**Kick-off: table-top teaching humanoid**

Schools that teach programming and robotics want a small walking robot that pupils can program, pose and repair. We will develop a servo-jointed biped humanoid for classroom tables and plan for 5,000 a year.

What it must do:
- Stand, crouch, walk and step sideways on a flat table, look left and right, and wave.
- Hold a prop of 0.1 kg in each hand, on a 10 mm round handle, with the arm straight out.
- See, hear and speak.
- Let pupils bend the unpowered limbs by hand and record the pose.
- Run a 45-minute lesson of mixed use on one charge.

Limits:
- Standing height up to 420 mm.
- Mass up to 2.3 kg with battery, so that a child can carry it.
- Dry indoor use.

What it must fit:
- Our courses run on a Raspberry Pi 3 Model B: 85 x 56 mm, M2.5 holes on 58 x 49 mm. Its HDMI, two USB sockets and all 40 header pins must be usable with the robot closed.
- Our plug-on sensors use a magnetic four-contact connector with an 18 x 6 mm face. We need six places: two on the body and one on each limb.
- The existing adapter gives 9.6 V, 4 A through a 5.5 x 2.1 mm plug.

Safety and service:
- A teacher must be able to stop all motion with one press while the computer keeps running. Releasing the stop must not restart motion.
- Gaps between turning parts at the limb joints must refuse a 5 mm rod, so that fingers stay out.
- A school must be able to replace an arm or a leg without opening the body.

Processes and suppliers are open.

---

### How many joints a step needs

To lift one foot, the robot must first bring its weight over the other. That takes roll at hip and ankle. Walking and crouching take pitch at hip, knee and ankle. So a leg has five axes. An arm gets shoulder pitch, shoulder roll and elbow, and the head gets yaw: 17 in all. Hip yaw would give clean turns, but it costs two more servos, and the brief asks only for forward and sideways steps. The robot will turn by letting its soles slip.

### What the worst joint carries

I take 2.05 kg, of which I estimate 0.445 kg for each leg.

- **Knee, on one leg, crouched 20 mm:** the knee stands 31 mm off the line from hip to ankle. 1.79 kg x 9.81 x 0.031 m = 0.54 N m.
- **Hip roll, on one leg:** the rest of the robot hangs about 48 mm inside the axis. 1.6 kg x 9.81 x 0.048 m = 0.75 N m.
- **Shoulder, arm straight out:** the grip is 125.5 mm from the roll axis. 0.1 kg x 9.81 x 0.1255 m = 0.12 N m, and the arm's own 0.18 kg at about 55 mm adds 0.10.

One bought bus servo covers all sixteen limb joints: 43 x 21 x 28 mm, 0.6 N m running, 1.2 N m stalled, with a position sensor and no brake. Hip roll exceeds the running figure, so one-legged poses must be brief. A smaller arm servo would save mass but need its own brackets, cradles and spares. Only the head has a smaller one, of 0.4 N m stalled.

### One bracket for twelve joints

At these joints the servo turns in a U bracket. One cheek is screwed to the horn, and the other runs on an acetal bush on the rear pivot, so the output bearing doesn't carry side loads alone. A moulded plastic bracket is the alternative. PC-ABS is about 30 times less stiff than aluminium, so equal bending stiffness needs 1.5 x ∛30 = 4.7 mm cheeks and makes every joint 6 mm wider.

Aluminium 5052-H32 sheet it is. The idle cheek takes no torque, so the horn's full 1.2 N m twists the web, which is 17 mm wide beside its stiffening lips. At 1.5 mm thick the shear is 3 x 1,200 / (17 x 1.5²) = 94 MPa, against about 112 at yield. At 1.2 mm it would be 147 MPa, so 1.5 mm is the sheet for the whole frame.

Twelve brackets a robot make 60,000 a year, which suits a stamping die. Stamping also gives extruded collars, with 2.5 mm of M2 thread in 1.5 mm sheet, and half-sheared pegs that locate one piece on the next without jigs.

### Keeping the legs short

A bracket screwed to a servo's cradle makes a link of 22 + 37.5 = 59.5 mm. That is the upper arm and the shin. At the hip, two brackets stand back to back, 44 mm between the roll and pitch axes.

In the thigh, two servos tail to tail would put the axes at least 65 mm apart. The knee would then carry about 0.58 N m in the same crouch, almost all of its running torque. I set the two servos square to each other between flat plates instead, which brings the axes to 50 mm.

### Feet that don't meet

Each sole is 78 x 106 mm and reaches 63 mm outward but only 15 mm inward from the ankle roll axis. With the legs upright, that leaves 13 mm between the soles. In the standing pose the legs splay 10.5 degrees, and a sole's inner edge lies 41 mm from the middle.

The robot sways its torso 60 mm before it lifts a foot. The legs move less, so the mass centre shifts by about (1.16 x 60 + 0.89 x 22) / 2.05 = 44 mm. That is barely over the sole, so the arm on that side reaches out as well.

### Fingers and the bracket's swing

A bare servo has a square nose, so the gap to the bracket opens and closes as the joint turns. A moulded guard of 17.3 mm radius rounds off the nose. The bracket's web passes at 20.5 mm, its lips at 20 and the screws in it at about 19, which leaves roughly 2 to 3 mm at every angle. Twelve joints have the guard. The shoulder pitch servos sit inside the torso, whose plain sides would leave 5.2 mm to the bracket. Where it turns, the shells stand 1 mm further out, and 4.4 mm at most remain. The ankle roll servos stay bare between the foot's cheeks.

### The torso as a box of drawers

A stamped chassis forms floor and back wall, and a bridge forms the front wall and a deck. The computer hangs on the bridge's front, the head servo stands in its deck, and the controller lies on the floor. The battery slides in from behind onto a blade connector, so there are no leads to trap.

A board on the computer's header brings all 40 pins to a slot under the chest. HDMI lies under a snap-off lid at the collar, and two USB sockets under a soft flap at the side.

Covers are painted or black PC-ABS, injection moulded at 5,000 sets a year. This asks for even walls, 1.4 mm on arms and legs and 1.8 on the torso's shells and the feet, and draft along each pull. Arm covers are sleeves drawn along the arm; the shin cover is drawn forward.

### Current, leads and the stop

A stalled servo takes 2 A. Chained through the servos, a leg's four below the hip roll would put 8 A through a 3 A plug. So each limb has an 8 A trunk with a spliced drop to each servo, and hip roll and shoulder pitch have leads of their own. Clamps hold the leg's leads on both sides of hip pitch and knee, with slack for the full range.

All 17 servos stalled take 16 x 2 + 0.8 = 32.8 A. With the converter's 3 A that is just over the pack's steady 35 A and under its peak of 45 A. The stop button on the head interrupts the drive of the four servo switches and clears a latch. The computer's supply doesn't pass through them.

### Building and mending it

Brackets are screwed to their frames first, while their webs can be reached. Servos follow, then joints, leads and most covers. The chassis is filled and closed before the legs go on.

A leg comes off at the hip roll horn and pivot, with two plugs under the torso. An arm is stripped from the forearm upward to the shoulder roll joint, with two plugs behind the shoulder.

### Check against the brief

The model doesn't yet have three things asked for below, the guard at the ankle rolls, the move to the computer's USB ports and the pen, and all three hold up its release.

- **Height, 420 mm:** met; 370 standing, 372 with straight legs.
- **Mass, 2.3 kg:** met; 2.05.
- **Prop, 0.1 kg:** torque met, grip not yet shown, the shoulder's bearing to be tested. The torque is 0.22 N m against 0.6 running. With the arm straight forward the grip's bore stands upright, and a plain 10 mm handle would drop through it, so a soft TPE sleeve lines the bore, and its fin in the hand's slot keeps it from turning. The handle presses its six ribs by 0.11 mm on average, 8% of the 1.45 mm there: 0.08 x 2.5 MPa x 117 mm² = 23 N. At a friction of 0.3 that holds 7 N, against the prop's 1 N, but only at nominal sizes. The tolerance of a soft extrusion can use up the 0.11 mm, so the ribs' height must be settled with it before release. The shoulder pitch servo's output bearing, which alone carries an arm held out sideways, is to be tested.
- **Stand, crouch, walk, sidestep:** to be tested. The balance margin is a few millimetres, and hip roll runs above its continuous torque. The knee is within about a tenth of it, on estimated masses. The heating of both over a walking cycle has to be worked out before release; if it is too high, these joints need a stronger servo.
- **Look round and wave:** met; head yaw is 75 degrees each way, and the wave lifts the arm to 120 degrees, where the controller allows 168.
- **See, hear, speak:** met, with camera, microphone and two speakers.
- **Posing by hand:** to be tested; it depends on driving 300:1 gears backward.
- **45-minute lesson:** to be tested; 7.4 V x 2.75 Ah = 20 Wh allows 27 W on average.
- **Computer and its sockets:** the board's fit met, on four M2.5 standoffs at 58 x 49 mm; HDMI and USB met, all 40 pins missed; the microphone and the controller share a few of the header's pins. Both must move to the computer's two free USB ports, the microphone through a converter from I2S; room for the converter and the plugs has to be worked out.
- **Six sensor places:** met; two on the chest, one on each forearm and shin.
- **Adapter:** met; the socket takes its 5.5 x 2.1 mm plug and is rated 12 V, 5 A against 9.6 V, 4 A.
- **Stop without restart:** provided in the circuit; to be tested.
- **5 mm rod:** met between guard and bracket at twelve joints and, with 4.4 mm at most between shell and bracket, at the shoulder pitches; missed at the ankle rolls. Gaps between covers at the ends of travel are to be tested. The ankle rolls need a moulded guard of their own, to be worked out over their whole travel, some of which it may cost.
- **Limb replacement:** met from shoulder roll and hip roll outward; the torso stays closed, but an arm takes longer than a leg.
- **Dry indoor use:** met; the joints have no seals.
- **5,000 a year:** met by stamping and moulding.

A hazard and a trade-off remain open. Without brakes the robot goes limp when stopped and may fall. The box therefore holds a pen that keeps it from dropping onto a child: four clear panels, 550 mm long and 330 mm high, as high as the robot's shoulders, which hook together and are clamped to the table. The pen isn't in the model yet and must be drawn. It costs some walking room, and whether it holds a falling robot is to be tested. Without hip yaw its turns depend on the table's surface.

design.py (build123d, millimetres) builds the pieces and their assembly, and ends with product, the parts list, where each made piece names the folder of its shop programs. Its other words: bodies: what moves as one, the first standing still; joins: how the copies of a body hold; joints: a tree, each at 0 in the pose drawn; stops: copies that meet at the end of a range; cables: drawn only; order: each copy with the way it comes from, and how far; show: about six seconds of the product at work; limbs: a latch, tab or flap that bends as part of its piece; yearly: how many are made in a year; spec: the ratings, loads, sizes and flows of such a product; drives: what moves each axis; tools: tool points with their payload; balances: it walks, flies, swims or balances. Part 1 of 4:

FILE: design.py
"""A table-top teaching humanoid with 17 bus servos, stamped aluminium brackets and moulded covers.

The robot faces -y and its left side is +x. A side is 1 (left) or -1 (right).
"""

import math
from collections import defaultdict
from dataclasses import dataclass
from functools import cache

from build123d import *


ADD, CUT, KEEP = Mode.ADD, Mode.SUBTRACT, Mode.INTERSECT
X, Y, Z = Vector(1, 0, 0), Vector(0, 1, 0), Vector(0, 0, 1)
SIDES = (1, -1)
FAR = 90  # a cut that runs right through

# ---- Shop standards
SHEET, BEND_R = 1.5, 1.5
WALL, SHELL_WALL = 1.4, 1.8
DRAFT = 0.7
M2, CLEAR, PILOT = 2.0, 2.2, 1.6
COLLAR_D, COLLAR = M2 + SHEET, 1  # an extruded collar gives the sheet 2.5 of thread
PEG_D, PEG_HOLE, PEG_HIGH, PEG_R = 2, 2.05, 0.7, 6.2  # half-shears locate and clock sheet on sheet
PIN_D, PIN_LONG, PIN_BOSS, PIN_PLAY = 2, 2, 3.8, 0.1  # moulded pins locate the halves of head and hands
SINK_D, SINK_CONE, SUNK = 4, 4.4, 0.1
WELL_D, WELL_BOSS, WELL_FLOOR = 4.4, 6.8, 1.5
BOSS_D = 4.2
PAN_HEAD, TAPPING_HEAD, FLAT_HEAD, WAFER_HEAD = (4, 1.6), (3.8, 1.66), (3.8, 1.2), (3.5, 0.5)

# ---- Bus servo: output along +z, body along +x
SERVO_NOSE, SERVO_TAIL, SERVO_HALF, SERVO_FACE = 10.5, 32.5, 10.5, 14
NOSE_SCREW, TAIL_SCREW, SCREW_ROW = -8.5, 30.5, 8.5
EAR_STEP, EAR_SIZE = 1.2, 5
HORN_D, HORN_FACE, HORN_CIRCLE = 18, 17.5, 7
PIVOT_D, PIVOT_END = 6, 16
SPIGOT_D, SPIGOT_HIGH, LEAD_IN = 7.95, 0.7, 0.4  # the horn's spigot centres the bracket
SOCKET_X, SOCKET_Y, SOCKET_Z, PLUG_SIZE, PLUG_IN = 13.8, 4.2, 11.8, (3.6, 7.4, 5), 3.8  # the plug lies flat in a bay of the pivot face
BAY_END, BAY_HALF, BAY_DEEP, BAY_WAY = 26, 8.6, 4.8, (21, 25.5, 3)
FORK_PLAY = 0.1  # on each face of a servo, in its cradle and in its guard; the screws draw it shut
SERVO_GRAMS, HORN_GRAMS = 56, 3

# ---- Fin guard
GUARD_R, GUARD_CORE_R, GUARD_END, GUARD_PLAY = 17.3, 14.4, 10, 0.1
FIN_ROWS, FIN_THICK = (-8, -2.7, 2.7, 8), 1.4

# ---- Joint bracket and servo frames
REACH, CHEEK_OUT, CHEEK_R, CHEEK_ROOT, CHAMFER = 22, HORN_FACE + SHEET, 10.3, 11.5, 5
HORN_EYE, PIVOT_EYE, WEB_EYE = 8, 10, 6
ANKLE_WAY = (25.8, 0, 4.8, 19, 2)  # passes the ankle roll servo's plug
CLAMP_HOLE = (7.5, 12.3)  # across, from the axis
LIP_ROOT, LIP_WIDTH, LIP_FLAT = 8.5, 14, 1.6
CRADLE_OUT = 37.5  # from the servo's axis to the back of its cradle
CRADLE_HALF, CRADLE_SIDE, FORK_TIP = 11, 13.5, 11.3
COVER_SCREW_X, COVER_SCREW_Y, HAND_SCREW_Y = 31, 7.5, 10
CALF_IN, CALF_R, CALF_ANGLE, CALF_END = 10.8, 17.5, 42, 2.2
SHIN_SCREW_X, SHIN_SCREW_Y = 22.5, 0.7
BUSH_D, BUSH_PLAY = 9.8, 0.1
CLAMP_SIZE, CLAMP_GAP = (21, 6), 9
LEG_CLAMP, ELBOW_CLAMP = (3.2, 1.4), (2.2, 0.9)  # height, and that of the channel, which is lower than the leads are thick
THIGH_CLAMP, CLAMP_POCKET = (1.7, -23.25), (COLLAR_D + 0.2, COLLAR + 0.1)  # its screws end in the hip pitch servo's bay

# ---- Links
SHOULDER_X, HIP_X, HIP_Y, HIP_DROP = 78.5, 29, 10, 80
LIMB = CRADLE_OUT + REACH  # upper arm and shin
KNEE_BACK, KNEE_DOWN = 23, 44.5
ANKLE_IN, ANKLE_DOWN, ANKLE_Z = 7.5, 36.5, 33.5
NECK_Y, HEAD_UP = 3, 47

# ---- The standing pose
ARM_OUT, ELBOW_IN, LEG_OUT, THIGH_FORWARD, KNEE_BENT = 15, 25, 10.5, 31, 33

# ---- Arm covers and hand, about the servo's axis: rows are z, half width, half depth
SLEEVE_CORNER = 3.2
UPPER_ARM_ROWS = [(-38.5, 15.5, 20.8), (-20, 15.75, 21.05), (-18.2, 17.5, 22.2), (0.7, 17.75, 22.45)]
UPPER_ARM_RIM = [(-20, -16), (-14, -16, 1), (-11, 0.7, 1.5), (9.5, 0.7, 1.5), (15.2, -8.5, 1), (20, -8.5)]
FOREARM_ROWS = [(-55, 15.9, 20.3), (-17, 16.4, 20.8), (-15.3, 17.15, 22.7), (4.7, 17.4, 22.95)]
FOREARM_RIM = [(-20, -12.5), (-15, -12.5), (-12.5, 4.7, 1.5), (5.5, 4.7, 1.5), (15, -9.5), (15.2, -12.5), (20, -12.5)]
FOREARM_TAB = [(20, -12.6), (12.6, -12.6, 3), (9, 5), (20, 5)]  # behind, the rim narrows to a tab
FOREARM_GUARD, FOREARM_NOTCH = (12, -7.5), (11.5, 8.5, -50)
FOREARM_PORT_Z, FOREARM_SLOT = -33.3, (-51, 11.5, 1.6)
HAND_HALF, HAND_TOP, HAND_TIP, HAND_DEEP, WRIST_HALF = 12.3, -53.5, -77.5, 13, 8
GRIP_Z, GRIP_D, GRIP_SLOT = -66, 10.5, 3
GRIP_SEAT, GRIP_SLEEVE, GRIP_RIBS = 12.7, 12.4, (11, 1.2, 5.35)  # the sleeve's bore, and its ribs, whose tips lie on a circle of 9.5
HAND_SCREW, WRIST_PIN = (8.5, -73.7), (0, -49)

# ---- Leg covers, about the hip pitch axis and the knee axis
THIGH_HALF, THIGH_FRONT, THIGH_BACK, THIGH_TOP, THIGH_END, THIGH_R = 21, -14, 12.3, -11, -37.2, 7.5
THIGH_SCREW, CAP_SCREW, THIGH_SUNK = (1.3, -30), (2.3, -42.7), 0.4
THIGH_RIM = [(-9, THIGH_TOP), (THIGH_BACK + 0.2, -13.2)]  # the sides' rims fall away behind
THIGH_MOUTH = (-3, 0.7, 6)  # inside the rim, a ramp leads the leads in: where it starts, how deep it is and how long
SEAT_HALF, SEAT_WALL, LUG_HALF = 2.2, 0.95, 2.8  # the covers' screw seats are hollow
CAP_HALF, CAP_FRONT, CAP_TOP, CAP_END, CAP_R = 22.3, -16, -37.6, -65.5, 9
CAP_RIM = [(7, CAP_TOP), (7, -40), (1.6, CAP_END)]
SHIN_HALF, SHIN_FRONT, SHIN_BACK, SHIN_END, SHIN_CORNER = 24, -16.3, 12.5, -70.5, 3.6
SHIN_WINDOW, SHIN_BRIDGE = 19, (-20, -44.5)
SHIN_PORT, SHIN_PORT_WALL, SHIN_LUG = (1.5, -34.8), 1.9, 18.2
BEARER, BEARER_X = 0.95, 9  # ribs by which the leg's covers bear on their servos

# ---- Foot, about the floor under the ankle roll axis; +x is outward
FOOT_IN, FOOT_OUT, FOOT_TOE, FOOT_HEEL, FOOT_R = -15, 63, -53, 53, 15
FOOT_CROWN = (-12, 33, -25, 25, 7)
SOLE_THICK, FOOT_BAND, FOOT_HIGH, FOOT_BLEND, BAND_BLEND = 3, 18, 35, 4, 2.5
TREAD_THICK, TREAD_IN = 1.4, 0.3
CHANNEL_HALF, CHANNEL_FLOOR = 21.5, 12
FOOT_SCREW_Y, FOOT_SCREW_Z = 29, 9
FOOT_PLATE_Z, FOOT_PLATE_END = 5, 57
SOLE_SCREWS = [(x, y) for x in (0, 46) for y in (-10, 10)]

# ---- Torso, about the middle of the shoulder pitch axis
TORSO_FLOOR, TORSO_TOP, TORSO_SIDE, TORSO_SEAM = -55, 21.3, 51.3, -15.5
CHEST_Y, WAIST_Y, BACK_Y, WAIST_BACK_Y, COLLAR_Y = -44.3, -35.3, 58.6, 55, -41
TORSO_HALF = [(44.7, TORSO_FLOOR, 2), (44.7, -42), (47.1, -40.8), (TORSO_SIDE, TORSO_SEAM - 0.5), (TORSO_SIDE - 0.5, TORSO_SEAM),
              (TORSO_SIDE, TORSO_SEAM + 0.5), (TORSO_SIDE, 19.3), (46, TORSO_TOP)]
TORSO_FLAT, TORSO_R, TORSO_TURN, WAIST_R = 36, 16, 75, 8  # beyond the flat, front and back turn so many degrees toward the sides
SEAM_WIDE, SEAM_DEEP = 0.8, 0.4
CHEST_PLATE, CHEST_THICK = [(37.6, -41.2), (42.7, -12), (27.3, -5.2)], 1.2
CHEST_SCREWS = [(-20, -16), (20, -16)]
BROW_D, PORT_RIM = 23.5, 0.5
BUTTON_Z, BUTTON_D, RING_D, BUTTON_SEAT, SWITCH_Y, SWITCH_POST = -10, 16.4, 18.8, -40.5, -36, 14
MIC_AT, MIC_D, MIC_LONG, MIC_HOLE = (-27, 0.3), 6, 2.7, 1.6
CHEST_PORT = (20.5, -47.7)
CORNER_SCREW, LUG_Y = (39.3, -49.7), -24
FLAP = [(-43.8, -31), (-43.8, -11), (-56, -11), (-56, -31)]
FLAP_END, FLAP_NOTCH = -19, (-28, -22, 1.2)
FLAP_PEG, FLAP_LUG, TETHER_D, FLAP_TRAVEL, FLAP_LIP = (-47, -18.5), 1.8, 1.6, 8, (-43.1, -28, -14)
USB_AT, USB_SIZE, USB_SCREWS = (-41.3, -24.1, -20), (17, 13.2, 15.5), [(-30, -9.8), (-30, -30.2)]
HEADER_HALF, HEADER_OPENING, HEADER_DEEP, BARB, HOOK_BENDS = 17.2, (15, 10.4, 16.8), -35, 0.5, 5
HDMI_AT, HDMI_SIZE, HDMI_PLATE, HDMI_SCREWS = (-40.6, 13.6), (15, 9.6, 5.6), -34.8, [(-6, 5.2), (6, 5.2)]
HEADER_SLOT = (57, 7.4)  # under the chest, for a 40-way ribbon's plug
SERVO_WINDOW, HIP_OPENING = (-11.3, 38, 11.4), (40.4, -7.3, 26)
SHOULDER_PAD, SHOULDER_PAD_HALF = 1, 19  # the shells stand out where the shoulder brackets turn, so that no finger gets between
VENT, VENT_ROW, TOP_VENTS, FLOOR_VENTS = 1.6, [3.4 * k for k in range(-3, 4)], {-1: (-30, -14), 1: (22, 42)}, (36, 50)
TONGUE, TONGUE_LONG, TONGUE_PLAY = 0.85, 1.2, 0.1  # the rear shell's tongue locates the front shell
TONGUE_AREAS = [(41, 52, -54.5, -18), (13, 45, 17, 22)]
SOCKET_WIDE, SOCKET_WALL, SOCKET_DEEP, SOCKET_EAR = {"Limb": 8.4, "Sensor": 6.2}, 0.6, 9, (0.7, 0.7, 1.95)  # ear: reach, thickness, groove
LIMB_PLUG_IN, LIMB_PLUG_OUT = 6, 6
ARM_SOCKET_X, ARM_SOCKET_Z = 51.55, {"Limb": 6, "Sensor": -4.9}
LEG_SOCKET_X, LEG_SOCKET_Z = 30.4, TORSO_FLOOR - 0.65
BATTERY_SIZE, BATTERY_Z = (67, 18.6, 37), -20.3  # two 18650 cells side by side
BATTERY_PAD, PAD_X, PULL_TAB = (14, 36, 1.2), 29.5, (30, 26, 0.2)
BLADES, BLADE_PITCH, BLADE_SIZE, BLADE_BASE = 9, 2.5, (0.6, 5.5, 4), (22.8, 4.4, 7.5)  # the pack slides onto a blade connector
BATTERY_PLAY, BATTERY_NOSE = 0.5, (24, 6.2)  # on each side in its bay; the width and height of its receptacle
DOOR_HALF, DOOR_SCREW_X, DOOR_THICK = 39.4, 36.3, 1.6
BACK_SCREWS = [(s * x, z) for s in SIDES for x, z in ((42, -27), (27, 13.5))]
YOKE_SCREWS, YOKE_HOOK = [(-12, 8), (12, 8)], (17.2, -34.5, -30.3)
JACK_AT, JACK_D = (20, -47.3), 8
YOKE_FRONT, YOKE_BACK, YOKE_TOP, YOKE_SIDE, YOKE_R = -45.8, 60.2, 26.5, 53, 10
YOKE_PAD, YOKE_HEM, YOKE_WINDOW = (17.5, 21.3, 41), (7.9, 1.2, 5.5), (-30, 44.5, 19.3)
PELVIS_HALF, PELVIS_KNEE, PELVIS_FOOT, PELVIS_END, PELVIS_TOP_Y, PELVIS_END_Y, PELVIS_GAP = 17.3, -73, 9.8, -87.3, 30, 21.5, 20
PELVIS_SCREWS, SPACER_LONG = (HIP_Y - 6, HIP_Y + 6), 40

# ---- Inside the torso
PITCH_X = SHOULDER_X - REACH - HORN_FACE
FLOOR_Z, FLOOR_HALF, BACK_HALF, BACK_TOP = CRADLE_OUT - HIP_DROP, 42.3, 46.5, 17
BRIDGE_Y, DECK_Z, DECK_HALF = -11.3, 8, 11
BRIDGE_FEET, DECK_SCREWS = [(-14, -5.5), (14, -5.5)], [(-6, 1.5), (6, 1.5)]
PI_AT, PI_SIZE, PI_HOLES = (-2.5, -9.5), (85, 56), [(x, z) for x in (-41.5, 16.5) for z in (-34, 15)]  # Raspberry Pi: M2.5 on 58 x 49
STANDOFF_D, STANDOFF_LONG, PI_STANDOFF, PI_SPACER = 4.2, 6, 4, 11
BOARD_AT, BOARD_SIZE, BOARD_THICK, BOARD_HOLE = (0, 17), (84, 38), 1.6, 2.7
BOARD_HOLES = [(x, y) for x in (-37.5, 37.5) for y in (-14, 14)]
SOCKET_AT = {"leg": (28.7, -14.2), "hip": (18.3, -15.4), "shoulder": (28.5, 7), "arm": (28.7, 14.2), "shin port": (38.4, -5),
             "forearm port": (38.4, 5), "charger": (16.3, 12.3), "battery": (-2, 13.2), "computer": (7, -15.4),
             "chest": (-6, -15.5), "eyes": (-19.2, 10), "head servo": (-19.3, 15.6)}
CHARGER_WAY, THERMAL_PAD, THERMAL_PAD_AT = (14, 8.4), (10, 14, 5), (11, 13)
CHEST_BOARD = [(-45, 18.7, 3), (-45, -3, 2), (-22, -3, 2), (-22, -36.8, 1.5), (-27.5, -36.8, 1.5), (-27.5, -44.3, 1), (27.5, -44.3, 1),
               (27.5, -37.6, 1.5), (20, -37.6, 1), (20, 18.7, 3)]
CHEST_SOCKET_AT = {"supply": (-17, 5), "microphone": (-32, 4), "controller": (-13.5, -22.5), "button": (12, -22.5), "chest port": (7, -31.5)}
HEADER_Z = -41.1  # between the rows of the 40-pin header at the chest board's lower edge
MICRO_SIZE, MICRO_NOSE, MICRO_LUGS, MICRO_HORN, MICRO_CIRCLE = (12.4, 24), 6, (-9.2, 21.2), 9, 3.6

# ---- Head, about the height of the ears
HEAD_HALF, HEAD_FLOOR, HEAD_TOP, HEAD_BACK = 18.5, -16, 16.2, 40.8
HEAD_OUTLINE = [(-17.7, HEAD_FLOOR, 3), (HEAD_BACK, HEAD_FLOOR, 11), (HEAD_BACK, 4.5, 2.5), (55.4, 4.5, 0.6), (55.4, HEAD_TOP, 0.6),
                (-17.7, HEAD_TOP, 3)]
HEAD_BLEND, HEAD_SEAM = 0.5, (0.4, 0.45)  # the seam's width and depth
FACE_HALF, FACE_Y, FACE_CHIN, FACE_TOP, FACE_BEVEL = 14, -20.5, -19, 21, 1.8
FACE_RIM = [(-14.8, FACE_CHIN), (-14.8, -12.5), (-8, -10), (-8, 10), (-3.3, 13), (-3.3, HEAD_TOP), (-5.6, FACE_TOP)]
WINDOW_Z, WINDOW_Y = (-1.5, 12), -17.9
FACE_SCREW, EAR_Y, EAR_R, EAR_OUT, GRILLE_R = (-12.4, 4), 11.6, 14.6, 25.6, 10.3
GRILLE_HOLE, GRILLE_PITCH = 1, 1.7  # holes of 0.7 are too fine for core pins
EAR_SCREW, HEAD_SCREW, HEAD_PINS = 12.3, (4, -3), [(50, 10.3), (24, -13.3)]
SPEAKER_D, SPEAKER_DEEP = 20, 3.6
EYE_BOARD, EYE_Y, EYE_Z, EYE_SCREWS = (23, 29), -7.6, 4.5, (-11, 11)
EYE_SOCKET_AT = {"speaker": (7.6, 4.6), "sound": (7.4, -11), "stop": (-7.4, -11), "controller": (-7.7, -3.1)}
CAMERA_SIDE, CAMERA_BODY, LENS_D = 8.5, 3.5, 6.5
HOOD_MOUTH, HOOD_WALL, HOOD_SQUEEZE = (11, 9.2), 0.9, 0.3  # the mouth clears the camera's field of 62 x 49 degrees
ADAPTER_AT, ADAPTER_SIZE = (4.5, 9.3), (12, 10, 2.5)  # inside the right head shell
STOP_Y, STOP_D, STOP_SHELF, FACE_SEAT = 31.5, 10, 3.4, 15.9
STOP_BODY, STOP_TRAVEL, STOP_PINS = 7, 2, (2.5, 2, 3)  # stock switch, 12 high; its pins: half row spacing, pitch, length
PLUNGER_D, BUTTON_TRAVEL = 3.4, 1
NECK_SIZE, NECK_SPIGOT, NECK_FLOOR = (22, 27, 6), 20.6, 2.4
NECK_WAY = [(2, -8.5, 2), (5.6, -6.8, 2), (8.3, -2.3, 0.5)]  # passes the camera and the eye board's plugs
NECK_FOOT, NECK_STEP = DECK_Z + MICRO_HORN - HEAD_UP, -23.8

# ---- Magnetic sensor port
PORT_LONG, PORT_WIDE, PORT_SCREW, PORT_FLANGE = 18, 6, 11.7, 2.2


# ---------------------------------------------------------------- sketches and features

def point(axis, u, v, w):
    """The point (u, v) of the plane that stands at w on an axis."""
    return Vector({"x": (w, u, v), "y": (u, w, v), "z": (u, v, w)}[axis])


def sketch(points, axis="z", w=0):
    """A face through corners (u, v) or (u, v, radius)."""
    spots, turns = [point(axis, *p[:2], w) for p in points], []
    for k, here in enumerate(spots):
        back, on = (spots[k - 1] - here).normalized(), (spots[(k + 1) % len(spots)] - here).normalized()
        r, half = (points[k][2] if len(points[k]) > 2 else 0), math.radians(back.get_angle(on)) / 2
        run = r / math.tan(half)
        turns.append((here + back * run, here + (back + on).normalized() * (r / math.sin(half) - r) if r else None, here + on * run))
    edges = []
    for (start, middle, end), following in zip(turns, turns[1:] + turns[:1]):
        if middle is not None:
            edges.append(Edge.make_three_point_arc(start, middle, end))
        if (following[0] - end).length > 1e-5:
            edges.append(Edge.make_line(end, following[0]))
    return Face(Wire(edges))


def inset(points, by):
    """The outline moved inward all round."""
    spots = [Vector(*p[:2]) for p in points]
    hand = math.copysign(1, sum(a.cross(b).Z for a, b in zip(spots, spots[1:] + spots[:1])))
    moved = []
    for k, here in enumerate(spots):
        a, b = (here - spots[k - 1]).normalized(), (spots[(k + 1) % len(spots)] - here).normalized()
        to = here + Z.cross(a + b) * (hand * by / (1 + a.dot(b)))
        r = points[k][2] if len(points[k]) > 2 else 0
        moved.append((to.X, to.Y, max(r - by * hand * math.copysign(1, a.cross(b).Z), 0.3) if r else 0))
    return moved


def box(u0, u1, v0, v1, r=0):
    return [(u0, v0, r), (u1, v0, r), (u1, v1, r), (u0, v1, r)]


def centred(u, v, wide, high, r=0):
    return box(u - wide / 2, u + wide / 2, v - high / 2, v + high / 2, r)


def flipped(points, side=-1):
    return [(side * p[0], *p[1:]) for p in points][::side]


def both(half):
    """A symmetric outline from its right half."""
    return half + flipped(half)


def nose(u, v, r, start, end):
    """Two corners that round an outline about (u, v), between a start on the right and an end on the left."""
    corners = []
    for (a, b), hand in ((start, 1), (end, -1)):
        lean = math.atan2(v - b, u - a) - hand * math.asin(r / math.hypot(u - a, v - b))
        corners.append((a + (v + r - b) / math.tan(lean), v + r, r))
    return corners


def lean(depth, draft=DRAFT):
    return abs(depth) * math.tan(math.radians(draft))


def stack(sections, axis, mode=ADD):
    """A ruled loft through (station, outline) pairs."""
    loft([sketch(points, axis, w) for w, points in sections], ruled=True, mode=mode)


def pad(points, axis, start, end, mode=ADD, draft=0):
    """An outline extruded along an axis; with draft it narrows toward the end."""
    if draft:
        stack([(start, points), (end, inset(points, lean(end - start, draft)))], axis, mode)
    else:
        extrude(sketch(points, axis, start), amount=abs(end - start), dir=point(axis, 0, 0, end - start).normalized(), mode=mode)


def pegs(spots, d, axis, start, end, mode=ADD, draft=0):
    """Round bosses or holes at (u, v) along an axis; with draft they narrow toward the end."""
    way, long = point(axis, 0, 0, end - start).normalized(), abs(end - start)
    planes = [Plane(point(axis, u, v, start), z_dir=way) for u, v in spots]
    add([Solid.make_cone(d / 2, d / 2 - lean(long, draft), long, p) if draft else Solid.make_cylinder(d / 2, long, p) for p in planes], mode=mode)


def holes(spots, d, axis, start, end, draft=0):
    pegs(spots, d, axis, start, end, CUT, draft)


def wells(spots, axis, face, foot, inside):
    """Sunk screw seats: a tube from the wall's inside down to foot, bored from the face."""
    floor = foot + math.copysign(WELL_FLOOR, face - foot)
    pegs(spots, WELL_BOSS + 2 * lean(foot - inside), axis, inside, foot, draft=DRAFT)
    holes(spots, WELL_D + 2 * lean(floor - face), axis, face, floor, DRAFT)
    holes(spots, CLEAR, axis, floor, foot)


def countersinks(spots, axis, face, through, sunk=SUNK):
    """Clearance holes for 90 degree heads that lie sunk under the face."""
    out = math.copysign(1, face - through)
    rim = face - out * (sunk + (SINK_CONE - SINK_D) / 2)
    holes(spots, SINK_D, axis, face + out, rim)
    holes(spots, SINK_D, axis, rim, rim - out * (SINK_D - CLEAR) / 2, 45)
    holes(spots, CLEAR, axis, face, through)


def ring(count, r, first=0):
    return [(r * math.cos(math.radians(first + 360 * k / count)), r * math.sin(math.radians(first + 360 * k / count))) for k in range(count)]


def mirrored(part):
    with BuildPart() as p:
        add(part)
        mirror(about=Plane.YZ, mode=Mode.REPLACE)
    return p.part


@dataclass
class Panel:
    """A flat of a sheet piece. holes: (x, y, d); taps: (x, y), M2 in collars on its top, or down; sinks: (x, y), countersunk from below;
    shears: (x, y, way), half-shears that stand out of its top (1) or its underside (-1)."""
    outline: list
    holes: tuple = ()
    taps: tuple = ()
    windows: tuple = ()
    flanges: tuple = ()
    down: bool = False
    sinks: tuple = ()
    shears: tuple = ()


@dataclass
class Flange:
    """A bend at the edge whose middle is at, and which faces way (90 is +y). The panel's y runs on from the end of the bend."""
    at: tuple
    way: float
    width: float
    angle: float
    panel: Panel
    radius: float = BEND_R

    @property
    def root(self):
        return Pos(*self.at) * Rot(0, 0, self.way - 90)

    @property
    def centre(self):
        return SHEET + self.radius if self.angle > 0 else -self.radius

    @property
    def bent(self):
        return self.root * Pos(0, 0, self.centre) * Rot(self.angle, 0, 0) * Pos(0, 0, -self.centre)


def fold(panel, place):
    """Extrudes a panel, pierces it, and sweeps each bend on to the next panel."""
    bores = [Wire.make_circle(d / 2, Plane((x, y, 0))) for x, y, d in [*panel.holes, *sized(panel.taps, M2), *sized(panel.sinks, CLEAR)]]
    flat = Face(sketch(panel.outline).outer_wire(), bores + [sketch(w).outer_wire() for w in panel.windows])
    extrude(flat.moved(place), amount=SHEET, dir=Plane(place).z_dir)
    for x, y in panel.taps:
        collar = Face(Wire.make_circle(COLLAR_D / 2), [Wire.make_circle(M2 / 2)])
        extrude(collar.moved(place * Pos(x, y, -COLLAR if panel.down else SHEET)), amount=COLLAR, dir=Plane(place).z_dir)
    for x, y in panel.sinks:
        add(Solid.make_cone(SINK_CONE / 2, CLEAR / 2, (SINK_CONE - CLEAR) / 2, Plane(place * Pos(x, y))), mode=CUT)
    for x, y, way in panel.shears:
        for z, mode in ((SHEET, ADD), (0, CUT)) if way > 0 else ((-PEG_HIGH, ADD), (SHEET - PEG_HIGH, CUT)):
            add(Solid.make_cylinder(PEG_D / 2, PEG_HIGH, Plane(place * Pos(x, y, z))), mode=mode)
    for f in panel.flanges:
        edge = sketch(box(-f.width / 2, f.width / 2, 0, SHEET), "y").moved(place * f.root)
        revolve(edge, Axis((0, 0, f.centre), (math.copysign(1, f.angle), 0, 0)).located(place * f.root), abs(f.angle))
        fold(f.panel, place * f.bent)


def seat(origin, along, up):
    return Location(Plane(origin, x_dir=along, z_dir=up))


def sized(spots, d):
    return [(*s, d) for s in spots]


# ---------------------------------------------------------------- stamped pieces

BEND = SHEET + BEND_R  # what a square bend takes from each outside face
WEB_HOLES = ring(4, HORN_CIRCLE, 45)
CRADLE_PLACE = seat((CRADLE_OUT, 0, 0), Y, -X)
CRADLE_WEB, FORK_FACE = SERVO_FACE + FORK_PLAY - BEND_R, SERVO_FACE + FORK_PLAY + SHEET
PEGS_ALONG, PEGS_ACROSS = [(0, s * PEG_R) for s in SIDES], [(s * PEG_R, 0) for s in SIDES]


def up_cradle(x):
    """Where the servo's x lies on a flange of its cradle."""
    return CRADLE_OUT - BEND - x


def joint_bracket_sheet():
    """The U that straddles a servo: a cheek on the horn, a cheek on the pivot, and two lips that stiffen the web.
    The idle cheek is tapped for a cable clamp. The web's pegs enter a frame, a horn, or the holes of a second bracket that stands crosswise."""
    take = BEND * math.tan(math.radians(22.5))
    web, slope, axis = CHEEK_OUT - CHAMFER - take, CHAMFER * math.sqrt(2) - 2 * take, REACH - CHAMFER - take
    outline = [(CHEEK_ROOT, 0), *nose(0, axis, CHEEK_R, (CHEEK_ROOT, 0), (-CHEEK_ROOT, 0)), (-CHEEK_ROOT, 0)]
    clamp = [(s * CLAMP_HOLE[0], axis - CLAMP_HOLE[1]) for s in SIDES]
    driven = Panel(outline, [(0, axis, HORN_EYE), *[(x, axis + y, CLEAR) for x, y in ring(12, HORN_CIRCLE)], *sized(clamp, PILOT)])
    idle = Panel(outline, [(0, axis, PIVOT_EYE)], clamp)
    ties = [(s * CLAMP_HOLE[0], slope / 2, PILOT) for s in SIDES]
    cheeks = [Flange((0, s * web), s * 90, 2 * CHEEK_ROOT, 45,
                     Panel(box(-CHEEK_ROOT, CHEEK_ROOT, 0, slope), ties, flanges=[Flange((0, slope), 90, 2 * CHEEK_ROOT, 45, cheek)]))
              for s, cheek in zip(SIDES, (driven, idle))]
    lips = [Flange((s * LIP_ROOT, 0), 90 - s * 90, LIP_WIDTH, 90, Panel(box(-LIP_WIDTH / 2, LIP_WIDTH / 2, 0, LIP_FLAT))) for s in SIDES]
    relief = LIP_WIDTH / 2 + SHEET
    edge = [(CHEEK_ROOT, -web), (CHEEK_ROOT, -relief), (LIP_ROOT, -relief, 0.7), (LIP_ROOT, relief, 0.7), (CHEEK_ROOT, relief), (CHEEK_ROOT, web)]
    bores = [(0, 0, HORN_EYE), *sized(WEB_HOLES, CLEAR), *sized(PEGS_ACROSS, PEG_HOLE)]
    return Panel(both(edge), bores, flanges=lips + cheeks, shears=sized(PEGS_ALONG, -1)), seat((-REACH, 0, 0), Y, X)


SERVO_STOP = [(0, up_cradle(TAIL_SCREW), 1)]  # runs in the groove of the servo's tail, and stops it in line with its screws


def cradle_cheek(root, tap=None, aside=0):
    """A cheek on the servo's two tail screws; a tongue may carry a tapped hole."""
    end = up_cradle(27)
    tongue = [(aside + 3.5, end, 0.8), (aside + 3.5, up_cradle(tap - 3.5), 3), (aside - 3.5, up_cradle(tap - 3.5), 3),
              (aside - 3.5, end, 0.8)] if tap else []
    edge = [(root, 0), (CRADLE_HALF, 1.6), (CRADLE_HALF, end, 2)]
    return Panel(edge + tongue + flipped(edge), [(s * SCREW_ROW, up_cradle(TAIL_SCREW), CLEAR) for s in SIDES],
                 [(aside, up_cradle(tap))] if tap else [], down=True, shears=SERVO_STOP)


def arm_cradle_sheet():
    """Holds the shoulder roll or the elbow servo by its tail; its side flanges take the cover's screws."""
    half, wide = CRADLE_SIDE - BEND, COVER_SCREW_Y + 3
    side = Panel(both([(wide, 0), (wide, up_cradle(COVER_SCREW_X - 3), 2)]), taps=[(s * COVER_SCREW_Y, up_cradle(COVER_SCREW_X)) for s in SIDES])
    flanges = [Flange((0, s * CRADLE_WEB), s * 90, 2 * half, 90, cradle_cheek(half)) for s in SIDES]
    flanges += [Flange((s * half, 0), 90 - s * 90, 2 * wide, 90, side) for s in SIDES]
    bores = [(0, s * HAND_SCREW_Y, CLEAR) for s in SIDES] + sized(PEGS_ALONG, PEG_HOLE)
    return Panel(centred(0, 0, 2 * half, 2 * CRADLE_WEB), bores, WEB_HOLES, flanges=flanges), CRADLE_PLACE


def shin_cradle_sheet():
    """Holds the ankle pitch servo; its back flange runs down over the fin guard as the calf."""
    half, turn, wide = CALF_IN - BEND_R, math.radians(CALF_ANGLE), CRADLE_WEB - 0.2
    slope = (CALF_R - CALF_IN - (CALF_R + BEND) * (1 - math.cos(turn))) / math.sin(turn)
    straight = up_cradle((CALF_R + BEND) * math.sin(turn) + slope * math.cos(turn))
    end = Panel(both([(wide, 0), (wide, CALF_END, 1.5)]))
    swell = Panel(box(-wide, wide, 0, slope), flanges=[Flange((0, slope), 90, 2 * wide, CALF_ANGLE, end, CALF_R)])
    root = wide - 2
    calf = Panel(both([(root, 0), (wide, 2), (wide, straight)]), flanges=[Flange((0, straight), 90, 2 * wide, -CALF_ANGLE, swell)])
    flanges = [Flange((0, s * CRADLE_WEB), s * 90, 2 * half, 90, cradle_cheek(half, SHIN_SCREW_X, s * SHIN_SCREW_Y)) for s in SIDES]
    flanges += [Flange((half, 0), 0, 2 * root, 90, calf)]
    bores = [(0, 0, WEB_EYE), *sized(PEGS_ALONG, PEG_HOLE)]
    return Panel(centred(0, 0, 2 * half, 2 * CRADLE_WEB), bores, WEB_HOLES, flanges=flanges[::-1]), CRADLE_PLACE


def torso_cradle_sheet():
    """Holds a hip roll or shoulder pitch servo on the chassis; its long cheek frames the sockets and the pivot."""
    half = CRADLE_HALF
    short = Panel(both([(half, 0), (half, up_cradle(27), 2)]), [(s * SCREW_ROW, up_cradle(TAIL_SCREW), CLEAR) for s in SIDES],
                  shears=SERVO_STOP)
    tip = up_cradle(-FORK_TIP)
    fork = [(half + 0.5, tip, 2.5), (5.2, tip, 2), (5.2, up_cradle(-6), 0.8), (8.5, up_cradle(-3), 1.5), (8.5, up_cradle(26), 1.5)]
    long = Panel(both([(half, 0), (half, up_cradle(0)), *fork]), short.holes, sinks=[(s * SCREW_ROW, up_cradle(NOSE_SCREW)) for s in SIDES],
                 shears=SERVO_STOP)
    flanges = [Flange((0, s * CRADLE_WEB), s * 90, 2 * half, 90, cheek) for s, cheek in zip(SIDES, (long, short))]
    return Panel(centred(0, 0, 2 * half, 2 * CRADLE_WEB), [(0, 0, WEB_EYE)], WEB_HOLES, flanges=flanges,
                 shears=sized(PEGS_ACROSS, -1)), CRADLE_PLACE


THIGH_PLATE_SCREWS = [(s * SCREW_ROW, -TAIL_SCREW) for s in SIDES] + [(KNEE_BACK - TAIL_SCREW, s * SCREW_ROW - KNEE_DOWN) for s in SIDES]


def thigh_plate_sheet(side):
    """Joins the tails of the hip pitch and knee servos, which stand square to each other. Its top is tapped for a cable clamp."""
    (y, z), half, end = THIGH_CLAMP, CRADLE_HALF, -KNEE_DOWN - CRADLE_HALF
    top, back = z + CLAMP_SIZE[1] / 2, y + CLAMP_SIZE[0] / 2
    outline = [(-half, top, 2), (-half, end, 2), (-2, end, 2), (6.5, -46, 2), (6.5, -37, 2), (back, -32.5, 2), (back, top, 2)]
    clamp = [(y + s * CLAMP_HOLE[0], z) for s in SIDES]
    return Panel(outline, sized(THIGH_PLATE_SCREWS, CLEAR), [THIGH_SCREW, CAP_SCREW, *clamp], down=side < 0), Location()


def ankle_frame_sheet():
    """Lies along the ankle roll servo and hangs it under the ankle's bracket."""
    top, middle, half = ANKLE_DOWN - REACH, (NOSE_SCREW + TAIL_SCREW) / 2, (TAIL_SCREW - NOSE_SCREW) / 2
    ear, down = 3, top - BEND - SCREW_ROW
    edge = [(half + ear, 0), (half + ear, down + ear, 2.9), (half - ear, down + ear, 2.9), (half - ear, 2.2, 0.8), (7.5, 2.2, 0.8), (6, 1, 0.8)]
    side = Panel(both(edge), [(s * half, down, CLEAR) for s in SIDES])
    flanges = [Flange((middle, s * CRADLE_WEB), s * 90, 2 * (half + ear), -90, side) for s in SIDES]
    flanges += [Flange((middle + s * (half + ear), 0), 90 - s * 90, 18, -90, Panel(box(-9, 9, 0, LIP_FLAT))) for s in SIDES]
    web = centred(middle, 0, 2 * (half + ear), 2 * CRADLE_WEB)
    bores = [(ANKLE_IN, 0, WEB_EYE), *[(ANKLE_IN + x, y, PEG_HOLE) for x, y in PEGS_ACROSS]]
    return Panel(web, bores, [(ANKLE_IN + x, y) for x, y in WEB_HOLES], [centred(*ANKLE_WAY)], flanges, down=True), Pos(0, 0, top - SHEET)


def foot_bracket_sheet(side):
    """The foot's fork: horn cheek behind, pivot cheek in front, both falling away to the outer edge."""
    half, axis, start = HORN_FACE - BEND_R, ANKLE_Z - FOOT_PLATE_Z - BEND, -CHEEK_R - 0.5
    middle, long = (start + FOOT_PLATE_END) / 2, FOOT_PLATE_END - start
    outline = [(FOOT_PLATE_END, 0), (FOOT_PLATE_END, 9, 6), *nose(0, axis, CHEEK_R, (FOOT_PLATE_END, 9), (start, 0)), (start, 0)]
    bores = {1: [(0, axis, HORN_EYE), *[(x, axis + y, CLEAR) for x, y in ring(4, HORN_CIRCLE)]], -1: [(0, axis, PIVOT_EYE), (0, axis + 7.4, 1.8)]}

    def on_cheek(points, s):
        return flipped([(p[0] - middle, *p[1:]) for p in points], s * side)

    flanges = [Flange((side * middle, s * half), s * 90, long, 90, Panel(on_cheek(outline, s), on_cheek(bores[s], s))) for s in SIDES]
    return Panel(centred(side * middle, 0, long, 2 * half), taps=flipped(SOLE_SCREWS, side), flanges=flanges), Pos(0, 0, FOOT_PLATE_Z)


HIP_WEB_SCREWS = [(s * HIP_X + x, HIP_Y + y) for s in SIDES for x, y in WEB_HOLES]
BOARD_POSTS = [(BOARD_AT[0] + x, BOARD_AT[1] + y) for x, y in BOARD_HOLES]
FLOOR_WAY = (SOCKET_AT["charger"][0], BOARD_AT[1] + SOCKET_AT["charger"][1])
BOARD_TOP = FLOOR_Z + STANDOFF_LONG + BOARD_THICK
BLADES_AT = Vector(SOCKET_AT["battery"][0], BOARD_AT[1] + SOCKET_AT["battery"][1], BOARD_TOP + 4.2)


def chassis_sheet():
    """Floor and back wall of the torso, with two lugs for the front shell and windows for the battery's nose and the charger's plug."""
    back, foot, lug = CRADLE_OUT - BEND_R, FLOOR_Z + BEND, 6
    arm, reach = CORNER_SCREW[0] - lug / 2, LUG_Y + BEND
    screws = [(s * PITCH_X + x, z - foot) for s in SIDES for x, z in WEB_HOLES] + [(x, z - foot) for x, z in DECK_SCREWS]
    wall = Panel(both([(FLOOR_HALF, 0), (44, 2), (BACK_HALF, 16), (BACK_HALF, 28), (BACK_HALF + 1, 31), (BACK_HALF + 1, BACK_TOP - foot, 5)]),
                 [(s * PITCH_X, z - foot, PEG_HOLE) for s in SIDES for _, z in PEGS_ALONG],
                 [(x, z - foot) for x, z in BACK_SCREWS],
                 [centred(BLADES_AT.X, BLADES_AT.Z - foot, *(size + 3 for size in BATTERY_NOSE), 1.5)], sinks=screws)
    down = FLOOR_Z - BEND_R - CORNER_SCREW[1]
    lugs = [Flange((s * (arm + lug / 2), reach), 270, lug, -90, Panel(both([(lug / 2, 0), (lug / 2, down + 2.9, 2)]), taps=[(0, down)], down=True))
            for s in SIDES]
    floor = both([(23.5, BRIDGE_Y, 1), (23.5, -6.3, 1.5), (arm, -6.3, 1.5), (arm, reach), (FLOOR_HALF, reach), (FLOOR_HALF, back)])
    bores = sized(HIP_WEB_SCREWS + [(0, y) for y in PELVIS_SCREWS], CLEAR) + sized(BOARD_POSTS, STANDOFF_D)
    bores += [(s * HIP_X + x, HIP_Y, PEG_HOLE) for s in SIDES for x, _ in PEGS_ACROSS]
    flanges = lugs + [Flange((0, back), 90, 2 * FLOOR_HALF, 90, wall)]
    return Panel(floor, bores, BRIDGE_FEET, [centred(*FLOOR_WAY, *CHARGER_WAY, 1)], flanges, down=True), Pos(0, 0, FLOOR_Z)


def bridge_sheet():
    """Front wall and deck of the chassis: it carries the computer and the head servo."""
    foot, deck, start = FLOOR_Z + SHEET + BEND, DECK_Z - BEND, BRIDGE_Y + BEND_R
    left, high = PI_HOLES[0][0] - 4, PI_HOLES[-1][1] + 3.8
    gap, run = DECK_HALF + 1.5, CRADLE_OUT - BEND - start
    outline = [(-22, foot), (22, foot), (22, high, 2), (gap, high, 2), (gap, deck, 0.7), (-gap, deck, 0.7), (-gap, high, 2), (left, high, 2),
               (left, foot + 0.5, 2), (-22, foot + 0.5)]
    tail = Panel(both([(DECK_HALF, 0), (DECK_HALF, 7.5, 2)]), taps=[(x, deck - z) for x, z in DECK_SCREWS], down=True)
    window = centred(0, NECK_Y - MICRO_NOSE + MICRO_SIZE[1] / 2 - start, MICRO_SIZE[0] + 0.4, MICRO_SIZE[1] + 0.4, 0.8)
    top = Panel(box(-DECK_HALF, DECK_HALF, 0, run), taps=[(0, NECK_Y + y - start) for y in MICRO_LUGS], windows=[window],
                flanges=[Flange((0, run), 90, 2 * DECK_HALF, -90, tail)], down=True)
    sole = Panel(both([(22, 0), (22, 7.3, 2)]), [(x, y - start, CLEAR) for x, y in BRIDGE_FEET])
    flanges = [Flange((0, foot), 270, 44, -90, sole), Flange((0, deck), 90, 2 * DECK_HALF, -90, top)]
    return Panel(outline, sized(PI_HOLES, STANDOFF_D), windows=[box(-34, 13, -29, -5, 4)], flanges=flanges), seat((0, BRIDGE_Y, 0), X, -Y)


def stop_bracket_sheet():
    """Ties the head's halves together at the back, and carries the stop switch, whose pins hang through two slots."""
    (x, z), top, face = HEAD_SCREW, STOP_SHELF - BEND, HEAD_BACK - WALL - lean(HEAD_SCREW[0])
    half, middle, (row, pitch, _) = x + 3, face - BEND - STOP_Y, STOP_PINS
    slots = [centred(s * row, middle, 1.8, 2 * pitch + 1.6, 0.8) for s in SIDES]
    shelf = Flange((0, top), 90, 2 * half, 90, Panel(both([(half, 0), (half, middle + 5.5, 1.5)]), windows=slots))
    return Panel(both([(half, z - 2.85, 1.5), (half, top)]), [(0, z, CLEAR)], [(s * x, z) for s in SIDES], flanges=[shelf]), seat((0, face, 0), X, -Y)


def stamped(sheet):
    with BuildPart() as p:
        fold(*sheet)
    return p.part


def make_joint_bracket():
    return stamped(joint_bracket_sheet())


def make_arm_cradle():
    return stamped(arm_cradle_sheet())


def make_shin_cradle():
    return stamped(shin_cradle_sheet())


def make_torso_cradle():
    return stamped(torso_cradle_sheet())


def make_left_thigh_plate():
    return stamped(thigh_plate_sheet(1))


def make_right_thigh_plate():
    return stamped(thigh_plate_sheet(-1))


def make_ankle_frame():
    return stamped(ankle_frame_sheet())


def make_left_foot_bracket():
    return stamped(foot_bracket_sheet(1))


def make_right_foot_bracket():
    return stamped(foot_bracket_sheet(-1))


def make_chassis():
    return stamped(chassis_sheet())


def make_bridge():
    return stamped(bridge_sheet())


def make_stop_bracket():
    return stamped(stop_bracket_sheet())


# ---------------------------------------------------------------- moulded pieces of the limbs

NOSE_SCREWS = [(NOSE_SCREW, s * SCREW_ROW) for s in SIDES]
TAIL_SCREWS = [(TAIL_SCREW, s * SCREW_ROW) for s in SIDES]
GUARD_IN = SERVO_NOSE + GUARD_PLAY


def make_fin_guard():
    """Rounds off the servo's nose, so that no finger gets between it and the bracket."""
    back, rim, tip, root = -GUARD_IN - 1.5, SERVO_FACE - FIN_THICK, GUARD_R + 1, lean(GUARD_R)
    with BuildPart() as fins:
        for z in FIN_ROWS:
            low, high = z - FIN_THICK / 2, z + FIN_THICK / 2
            pad([(0, low), (tip, low + root), (tip, high - root), (0, high), (-tip, high - root), (-tip, low + root)], "y", -tip, tip)
        for s in SIDES:
            pad([(0, s * (rim - 0.3)), (tip, s * (rim - 0.3 + root)), (tip, s * SERVO_FACE), (-tip, s * SERVO_FACE), (-tip, s * (rim - 0.3 + root))],
                "y", -tip, tip)
        revolve(sketch([(0, -SERVO_FACE), (GUARD_CORE_R + 0.4, -SERVO_FACE), (GUARD_R, 0.8 - SERVO_FACE), (GUARD_R, SERVO_FACE - 0.8),
                        (GUARD_CORE_R + 0.4, SERVO_FACE), (0, SERVO_FACE)], "y"), Axis.Z, mode=KEEP)
    with BuildPart() as p:
        pegs([(0, 0)], 2 * GUARD_CORE_R, "z", -rim, rim)
        pad(box(back - 3, back, -GUARD_R, GUARD_R), "z", -rim, rim, CUT)
        pad([(back, back, 2), (0, back - 0.2), (GUARD_END, back), (GUARD_END, -back), (0, 0.2 - back), (back, -back, 2)], "z", -rim, rim)
        add(fins.part)
        pad(box(GUARD_END, FAR, -FAR, FAR), "z", -FAR, FAR, CUT)
        mouth, step, ear = GUARD_IN + lean(GUARD_END + GUARD_IN), SERVO_FACE - EAR_STEP + FORK_PLAY, EAR_SIZE - SERVO_NOSE - 0.2
        pad([(-GUARD_IN, -GUARD_IN), (GUARD_END, -mouth), (GUARD_END, mouth), (-GUARD_IN, GUARD_IN)], "z", -step, step, CUT)
        pad([(-GUARD_IN, ear), (ear, ear), (ear, -GUARD_IN), (GUARD_END, -mouth), (GUARD_END, mouth), (ear, GUARD_IN), (ear, -ear),
             (-GUARD_IN, -ear)], "z", -FAR, FAR, CUT)
        holes(NOSE_SCREWS, CLEAR, "z", -FAR, FAR)
    return p.part


BUSH_FLOOR = 1.2


def make_pivot_bush():
    """Sits on the servo's pivot boss; the idle cheek turns on it."""
    with BuildPart() as p:
        pegs([(0, 0)], BUSH_D, "z", SERVO_FACE + 1, CHEEK_OUT)
        chamfer(p.edges().filter_by(GeomType.CIRCLE).sort_by(Axis.Z)[0], 0.4)
        holes([(0, 0)], PIVOT_D + BUSH_PLAY, "z", SERVO_FACE, PIVOT_END)
        holes([(0, 0)], 6.4, "z", PIVOT_END + BUSH_FLOOR, CHEEK_OUT)
        holes([(0, 0)], CLEAR, "z", SERVO_FACE, CHEEK_OUT)
    return p.part


CLAMP_SCREWS = [(s * CLAMP_HOLE[0], 0) for s in SIDES]


def cable_clamp(high, channel):
    """Presses the leads flat on a bracket's idle cheek, or on a thigh plate."""
    long, wide = CLAMP_SIZE
    with BuildPart() as p:
        pad(centred(0, 0, long, wide, 1.5), "z", 0, high, draft=1)
        pad(centred(0, 0, CLAMP_GAP, 2 * channel, 0.8), "y", -wide, wide, CUT)
        countersinks(CLAMP_SCREWS, "z", high, 0)
    return p.part


def make_cable_clamp():
    with BuildPart() as p:
        add(cable_clamp(*LEG_CLAMP))
        holes(CLAMP_SCREWS, CLAMP_POCKET[0], "z", 0, CLAMP_POCKET[1])  # for the thigh plate's collars
    return p.part


def make_elbow_clamp():
    return cable_clamp(*ELBOW_CLAMP)

def sleeve(rows, wall=0):
    """An arm cover's outer body, or with wall the room inside it."""
    def plan(x, y):
        c = SLEEVE_CORNER
        return inset(both([(x - c, -y, 3), (x, c - y, 3), (x, y - c, 3), (x - c, y, 3)]), wall)

    with BuildPart() as p:
        stack([(z + (0.8 if wall and 0 < k < 3 else 0), plan(x, y)) for k, (z, x, y) in enumerate(rows)], "z")
    return p.part


def sleeve_half(rows, z, column):
    """Half the width (column 1) or depth (column 2) of a sleeve's lower part at z."""
    low, high = rows[:2]
    return low[column] + (high[column] - low[column]) * (z - low[0]) / (high[0] - low[0])


COVER_SCREWS = [(s * COVER_SCREW_Y, -COVER_SCREW_X) for s in SIDES]
UPPER_ARM_FACE, FOREARM_FACE = (sleeve_half(rows, -COVER_SCREW_X, 1) for rows in (UPPER_ARM_ROWS, FOREARM_ROWS))
FOREARM_FRONT = sleeve_half(FOREARM_ROWS, FOREARM_PORT_Z, 2)


def cover_ribs(side, rows, width=4.7):
    """Two ribs that bear on the cradle's flange."""
    end, outer = rows[0][0], rows[0][1] - 0.5
    for y, z in COVER_SCREWS:
        stack([(w, flipped(box(CRADLE_SIDE + slope, outer, y - half, y + half), side))
               for w, slope, half in ((end, -lean(end - z), width / 2), (z + 2.4, lean(2.4), width / 2 - lean(end - z)))], "z")


def make_upper_arm_cover():
    """A stepped sleeve, screwed to the cradle on its inner side."""
    with BuildPart() as p:
        add(sleeve(UPPER_ARM_ROWS))
        add(sleeve(UPPER_ARM_ROWS, WALL), mode=CUT)
        pad(UPPER_ARM_RIM + [(20, 10), (-20, 10)], "y", -FAR, FAR, CUT)
        cover_ribs(1, UPPER_ARM_ROWS, 1)
        cover_ribs(-1, UPPER_ARM_ROWS)
        countersinks(COVER_SCREWS, "x", -UPPER_ARM_FACE, 1 - CRADLE_SIDE)
    return p.part


def port_outline(u, v, upright, play=0.1):
    long, wide = PORT_LONG + 2 * play, PORT_WIDE + 2 * play
    return centred(u, v, *((wide, long) if upright else (long, wide)), wide / 2)


FOREARM_VENT = centred(0, *FOREARM_SLOT, 0.6)
WRIST_NOTCH = both([(FOREARM_NOTCH[0] + 0.6, FOREARM_ROWS[0][0] - 1), (*FOREARM_NOTCH[1:], 2)])


@cache
def make_left_forearm_cover():
    """A stepped sleeve with a sensor port in front and a notch for the hand."""
    half, top = FOREARM_GUARD
    with BuildPart() as above:
        pad(FOREARM_RIM + [(20, 10), (-20, 10)], "y", -FAR, FAR)
        pad(both([(half + 3, FOREARM_RIM[0][1] - 1), (half, top, 1.5)]), "x", -20, -15.5, CUT)
        for s in SIDES:
            pad(flipped(FOREARM_TAB, s), "y", 15.5, FAR)
    with BuildPart() as p:
        add(sleeve(FOREARM_ROWS))
        add(sleeve(FOREARM_ROWS, WALL), mode=CUT)
        add(above.part, mode=CUT)
        pad(WRIST_NOTCH, "y", -FAR, FAR, CUT)
        for s in SIDES:
            cover_ribs(s, FOREARM_ROWS)
            countersinks(COVER_SCREWS, "x", s * FOREARM_FACE, s * (CRADLE_SIDE - 1))
        pad(FOREARM_VENT, "x", -FAR, FAR, CUT)
        pad(port_outline(0, FOREARM_PORT_Z, True), "y", -FAR, 0, CUT)
    return p.part


def make_right_forearm_cover():
    return mirrored(make_left_forearm_cover())


def hand_body(wall=0):
    """The front half of a left hand, or with wall its hollow."""
    outline = both([(HAND_HALF, HAND_TIP, 3), (HAND_HALF, HAND_TOP, 3), (WRIST_HALF, HAND_TOP), (WRIST_HALF, -CRADLE_OUT)])
    slant, half = math.sqrt(0.5), GRIP_SLOT / 2 + wall
    slot = [(slant * (across - along), GRIP_Z - slant * (across + along)) for along, across in ((0, half), (25, half), (25, -half), (0, -half))]
    with BuildPart() as p:
        pad(inset(outline, wall), "y", 0, wall - HAND_DEEP, draft=DRAFT)
        holes([(0, GRIP_Z)], GRIP_SEAT + 2 * wall if wall else GRIP_D + 0.2, "y", -HAND_DEEP, 0, DRAFT)
        pad(slot, "y", 0, -HAND_DEEP, CUT, -DRAFT)
    return p.part


def hand_half():
    """With a pillar in the tip for the screw, and a post in the wrist for the pin."""
    with BuildPart() as inner:
        pad(box(-2.1, 2.1, -CRADLE_OUT - 6.5, -CRADLE_OUT - 0.6), "y", -HAND_DEEP, 2.3 - HAND_SCREW_Y, draft=DRAFT)
        pad(box(HAND_SCREW[0] - 2.3, HAND_HALF + 3, HAND_TIP - 3, HAND_SCREW[1] + 2.3, 2.2), "y", -HAND_DEEP, 0, draft=DRAFT)
        pegs([WRIST_PIN], PIN_BOSS + 0.3, "y", -HAND_DEEP, 0, draft=DRAFT)
        add(hand_body(WALL / 2), mode=KEEP)
    with BuildPart() as p:
        add(hand_body())
        add(hand_body(WALL), mode=CUT)
        add(inner.part)
        pegs([(0, -HAND_SCREW_Y)], BOSS_D, "z", -CRADLE_OUT - 1, -CRADLE_OUT)
        holes([(0, -HAND_SCREW_Y)], PILOT, "z", -CRADLE_OUT, -CRADLE_OUT - 5.3)
        holes([(0, GRIP_Z)], GRIP_SEAT, "y", 0, WALL - HAND_DEEP, DRAFT)  # the front wall keeps the sleeve in
    return p.part


@cache
def make_left_hand_shell():
    """The front half, with the screw's head."""
    with BuildPart() as p:
        add(hand_half())
        countersinks([HAND_SCREW], "y", -HAND_DEEP, 2 - HAND_DEEP)
        holes([HAND_SCREW], CLEAR + 2 * lean(HAND_DEEP - 2), "y", 0, 2 - HAND_DEEP, DRAFT)
        holes([WRIST_PIN], PIN_D + PIN_PLAY, "y", 0, -PIN_LONG - 3)
    return p.part


@cache
def make_left_hand_back():
    """The rear half, with the screw's pilot hole and the pin."""
    with BuildPart() as p:
        add(hand_half())
        mirror(about=Plane.XZ, mode=Mode.REPLACE)
        holes([HAND_SCREW], PILOT, "y", 0, 6)
        holes([HAND_SCREW], PILOT, "y", 6, HAND_DEEP - 2, DRAFT)
        pegs([WRIST_PIN], PIN_D, "y", 0, -PIN_LONG, draft=3)
    return p.part


def make_right_hand_shell():
    return mirrored(make_left_hand_shell())


def make_right_hand_back():
    return mirrored(make_left_hand_back())


def make_grip_sleeve():
    """Cut from an extruded profile and shut in between the hand's halves; its ribs grip a 10 mm handle, and its fin lies in the hand's slot."""
    (bore, rib, at), half = GRIP_RIBS, HAND_DEEP - WALL + 0.1
    with BuildPart() as p:
        pegs([(0, 0)], GRIP_SLEEVE, "y", -half, half)
        holes([(0, 0)], bore, "y", -half, half)
        pegs(ring(6, at), rib, "y", -half, half)
        pad(centred(0, -6.9, GRIP_SLOT - 0.1, 2.2), "y", -half, half)
    return p.part


PLATE_FACE = SERVO_FACE + SHEET
COLLAR_FACE, TONGUE_FACE = PLATE_FACE + COLLAR, FORK_FACE + COLLAR
THIGH_TRIM = [(THIGH_BACK + 0.2, THIGH_TOP + 1), (THIGH_BACK, -26, 2), (5, THIGH_END - 0.1), (30, THIGH_END - 0.1), (30, THIGH_TOP + 1)]
THIGH_ABOVE = [*THIGH_RIM, (30, THIGH_RIM[1][1]), (30, THIGH_TOP)]
CAP_TRIM = [(CAP_RIM[0][0], CAP_TOP), (CAP_RIM[0][0], 0), (-20, 0), (-20, CAP_TOP - 0.3)]


def screw_seat(screw, axis, root, inner, outer, side, half=SEAT_HALF, slotted=True):
    """A thin-walled channel that runs along the pull from root to just past a screw. Its floor bears on the screw's tapped collar."""
    along, across = screw if axis == "y" else screw[::-1]
    end = along + half - 0.4

    def section(at, hollow):
        draw = math.copysign(lean(along - at, 0.55), along - at)
        floor, wide = (inner + SEAT_WALL + draw, half - SEAT_WALL - draw) if hollow else (inner - draw, half + draw)
        return at, flipped(box(floor, outer + (hollow and 0.5), across - wide, across + wide), side)

    with BuildPart() as p:
        for hollow, mode in ((False, ADD), (True, CUT)):
            stack([section(at, hollow) for at in (root, end)], axis, mode)
        if slotted:
            slot = box(along - CLEAR / 2, end + CLEAR, across - CLEAR / 2, across + CLEAR / 2, CLEAR / 2 - 0.01)
            pad(slot if axis == "y" else [(v, u, r) for u, v, r in slot], "x", side * (inner - 1), side * (inner + 1), CUT)
    return p.part


def thigh_body(wall=0):
    with BuildPart() as p:
        pad(inset(both([(THIGH_HALF, THIGH_FRONT, THIGH_R), (THIGH_HALF, 25)]), wall - lean(THIGH_TOP - THIGH_SCREW[1])), "z", THIGH_TOP, THIGH_END,
            draft=DRAFT)
    return p.part


def make_thigh_cover():
    """Wraps the front of the hip pitch servo and bears on it; the knee cap's edge keeps its lower end from swinging in."""
    (y, z), (start, deep, long), inside = THIGH_SCREW, THIGH_MOUTH, THIGH_HALF - WALL
    top = z + SEAT_HALF  # of the pad behind the screw's head
    with BuildPart() as p:
        add(thigh_body())
        add(thigh_body(WALL), mode=CUT)
        stack([(THIGH_TOP, both([(inside, start), (inside + deep + 0.2, start + 2), (inside + deep + 0.2, 25)])),
               (THIGH_TOP - long - 3, both([(inside - 0.5, start + 0.2), (inside - 0.3, start + 2.2), (inside - 0.3, 25)]))], "z", CUT)
        for outline in (THIGH_TRIM, THIGH_ABOVE):
            pad(outline, "x", -FAR, FAR, CUT)
        for s in SIDES:
            add(screw_seat(THIGH_SCREW, "z", THIGH_END, COLLAR_FACE, THIGH_HALF - WALL / 2, s))
            stack([(w, flipped(box(inside - THIGH_SUNK - lean(w - top), THIGH_HALF - 1, y - 1.8, y + 1.8), s)) for w in (THIGH_END, top)], "z")
            countersinks([THIGH_SCREW], "x", s * THIGH_HALF, s * (inside - 1), THIGH_SUNK)
            stack([(w, box(s * BEARER_X - half, s * BEARER_X + half, THIGH_FRONT + 0.8, -SERVO_HALF - play))
                   for w, half, play in ((THIGH_END, BEARER / 2 + 0.23, 0), (THIGH_TOP - 3, BEARER / 2, 0.23))], "z")
    return p.part


def cap_body(wall=0):
    with BuildPart() as p:
        pad(inset(both([(CAP_HALF, CAP_END, CAP_R + 2), (CAP_HALF, CAP_TOP + 12)]), wall), "y", CAP_RIM[0][0], CAP_FRONT + wall, draft=DRAFT)
        fillet(p.faces().sort_by(Axis.Y)[0].edges().sort_by(Axis.Z)[:-1], CAP_R - wall)
    return p.part


def make_knee_cap():
    """A rounded cup over the knee servo's tail, on which it bears above and below its screws."""
    with BuildPart() as ribs:
        for s in SIDES:
            add(screw_seat(CAP_SCREW, "y", CAP_FRONT, COLLAR_FACE, CAP_HALF, s))
            pad(centred(s * BEARER_X, -KNEE_DOWN - 2.2, BEARER + 0.2, 16.6), "y", CAP_FRONT, KNEE_BACK - SERVO_TAIL, draft=DRAFT)
        add(cap_body(WALL / 2), mode=KEEP)
    with BuildPart() as p:
        add(cap_body())
        add(cap_body(WALL), mode=CUT)
        add(ribs.part)
        pad([*CAP_RIM, (CAP_RIM[-1][0], CAP_END - 1), (20, CAP_END - 1), (20, 0), *CAP_TRIM[2:]], "x", -FAR, FAR, CUT)
        for s in SIDES:
            countersinks([CAP_SCREW], "x", s * CAP_HALF, s * (CAP_HALF - 2))
    return p.part
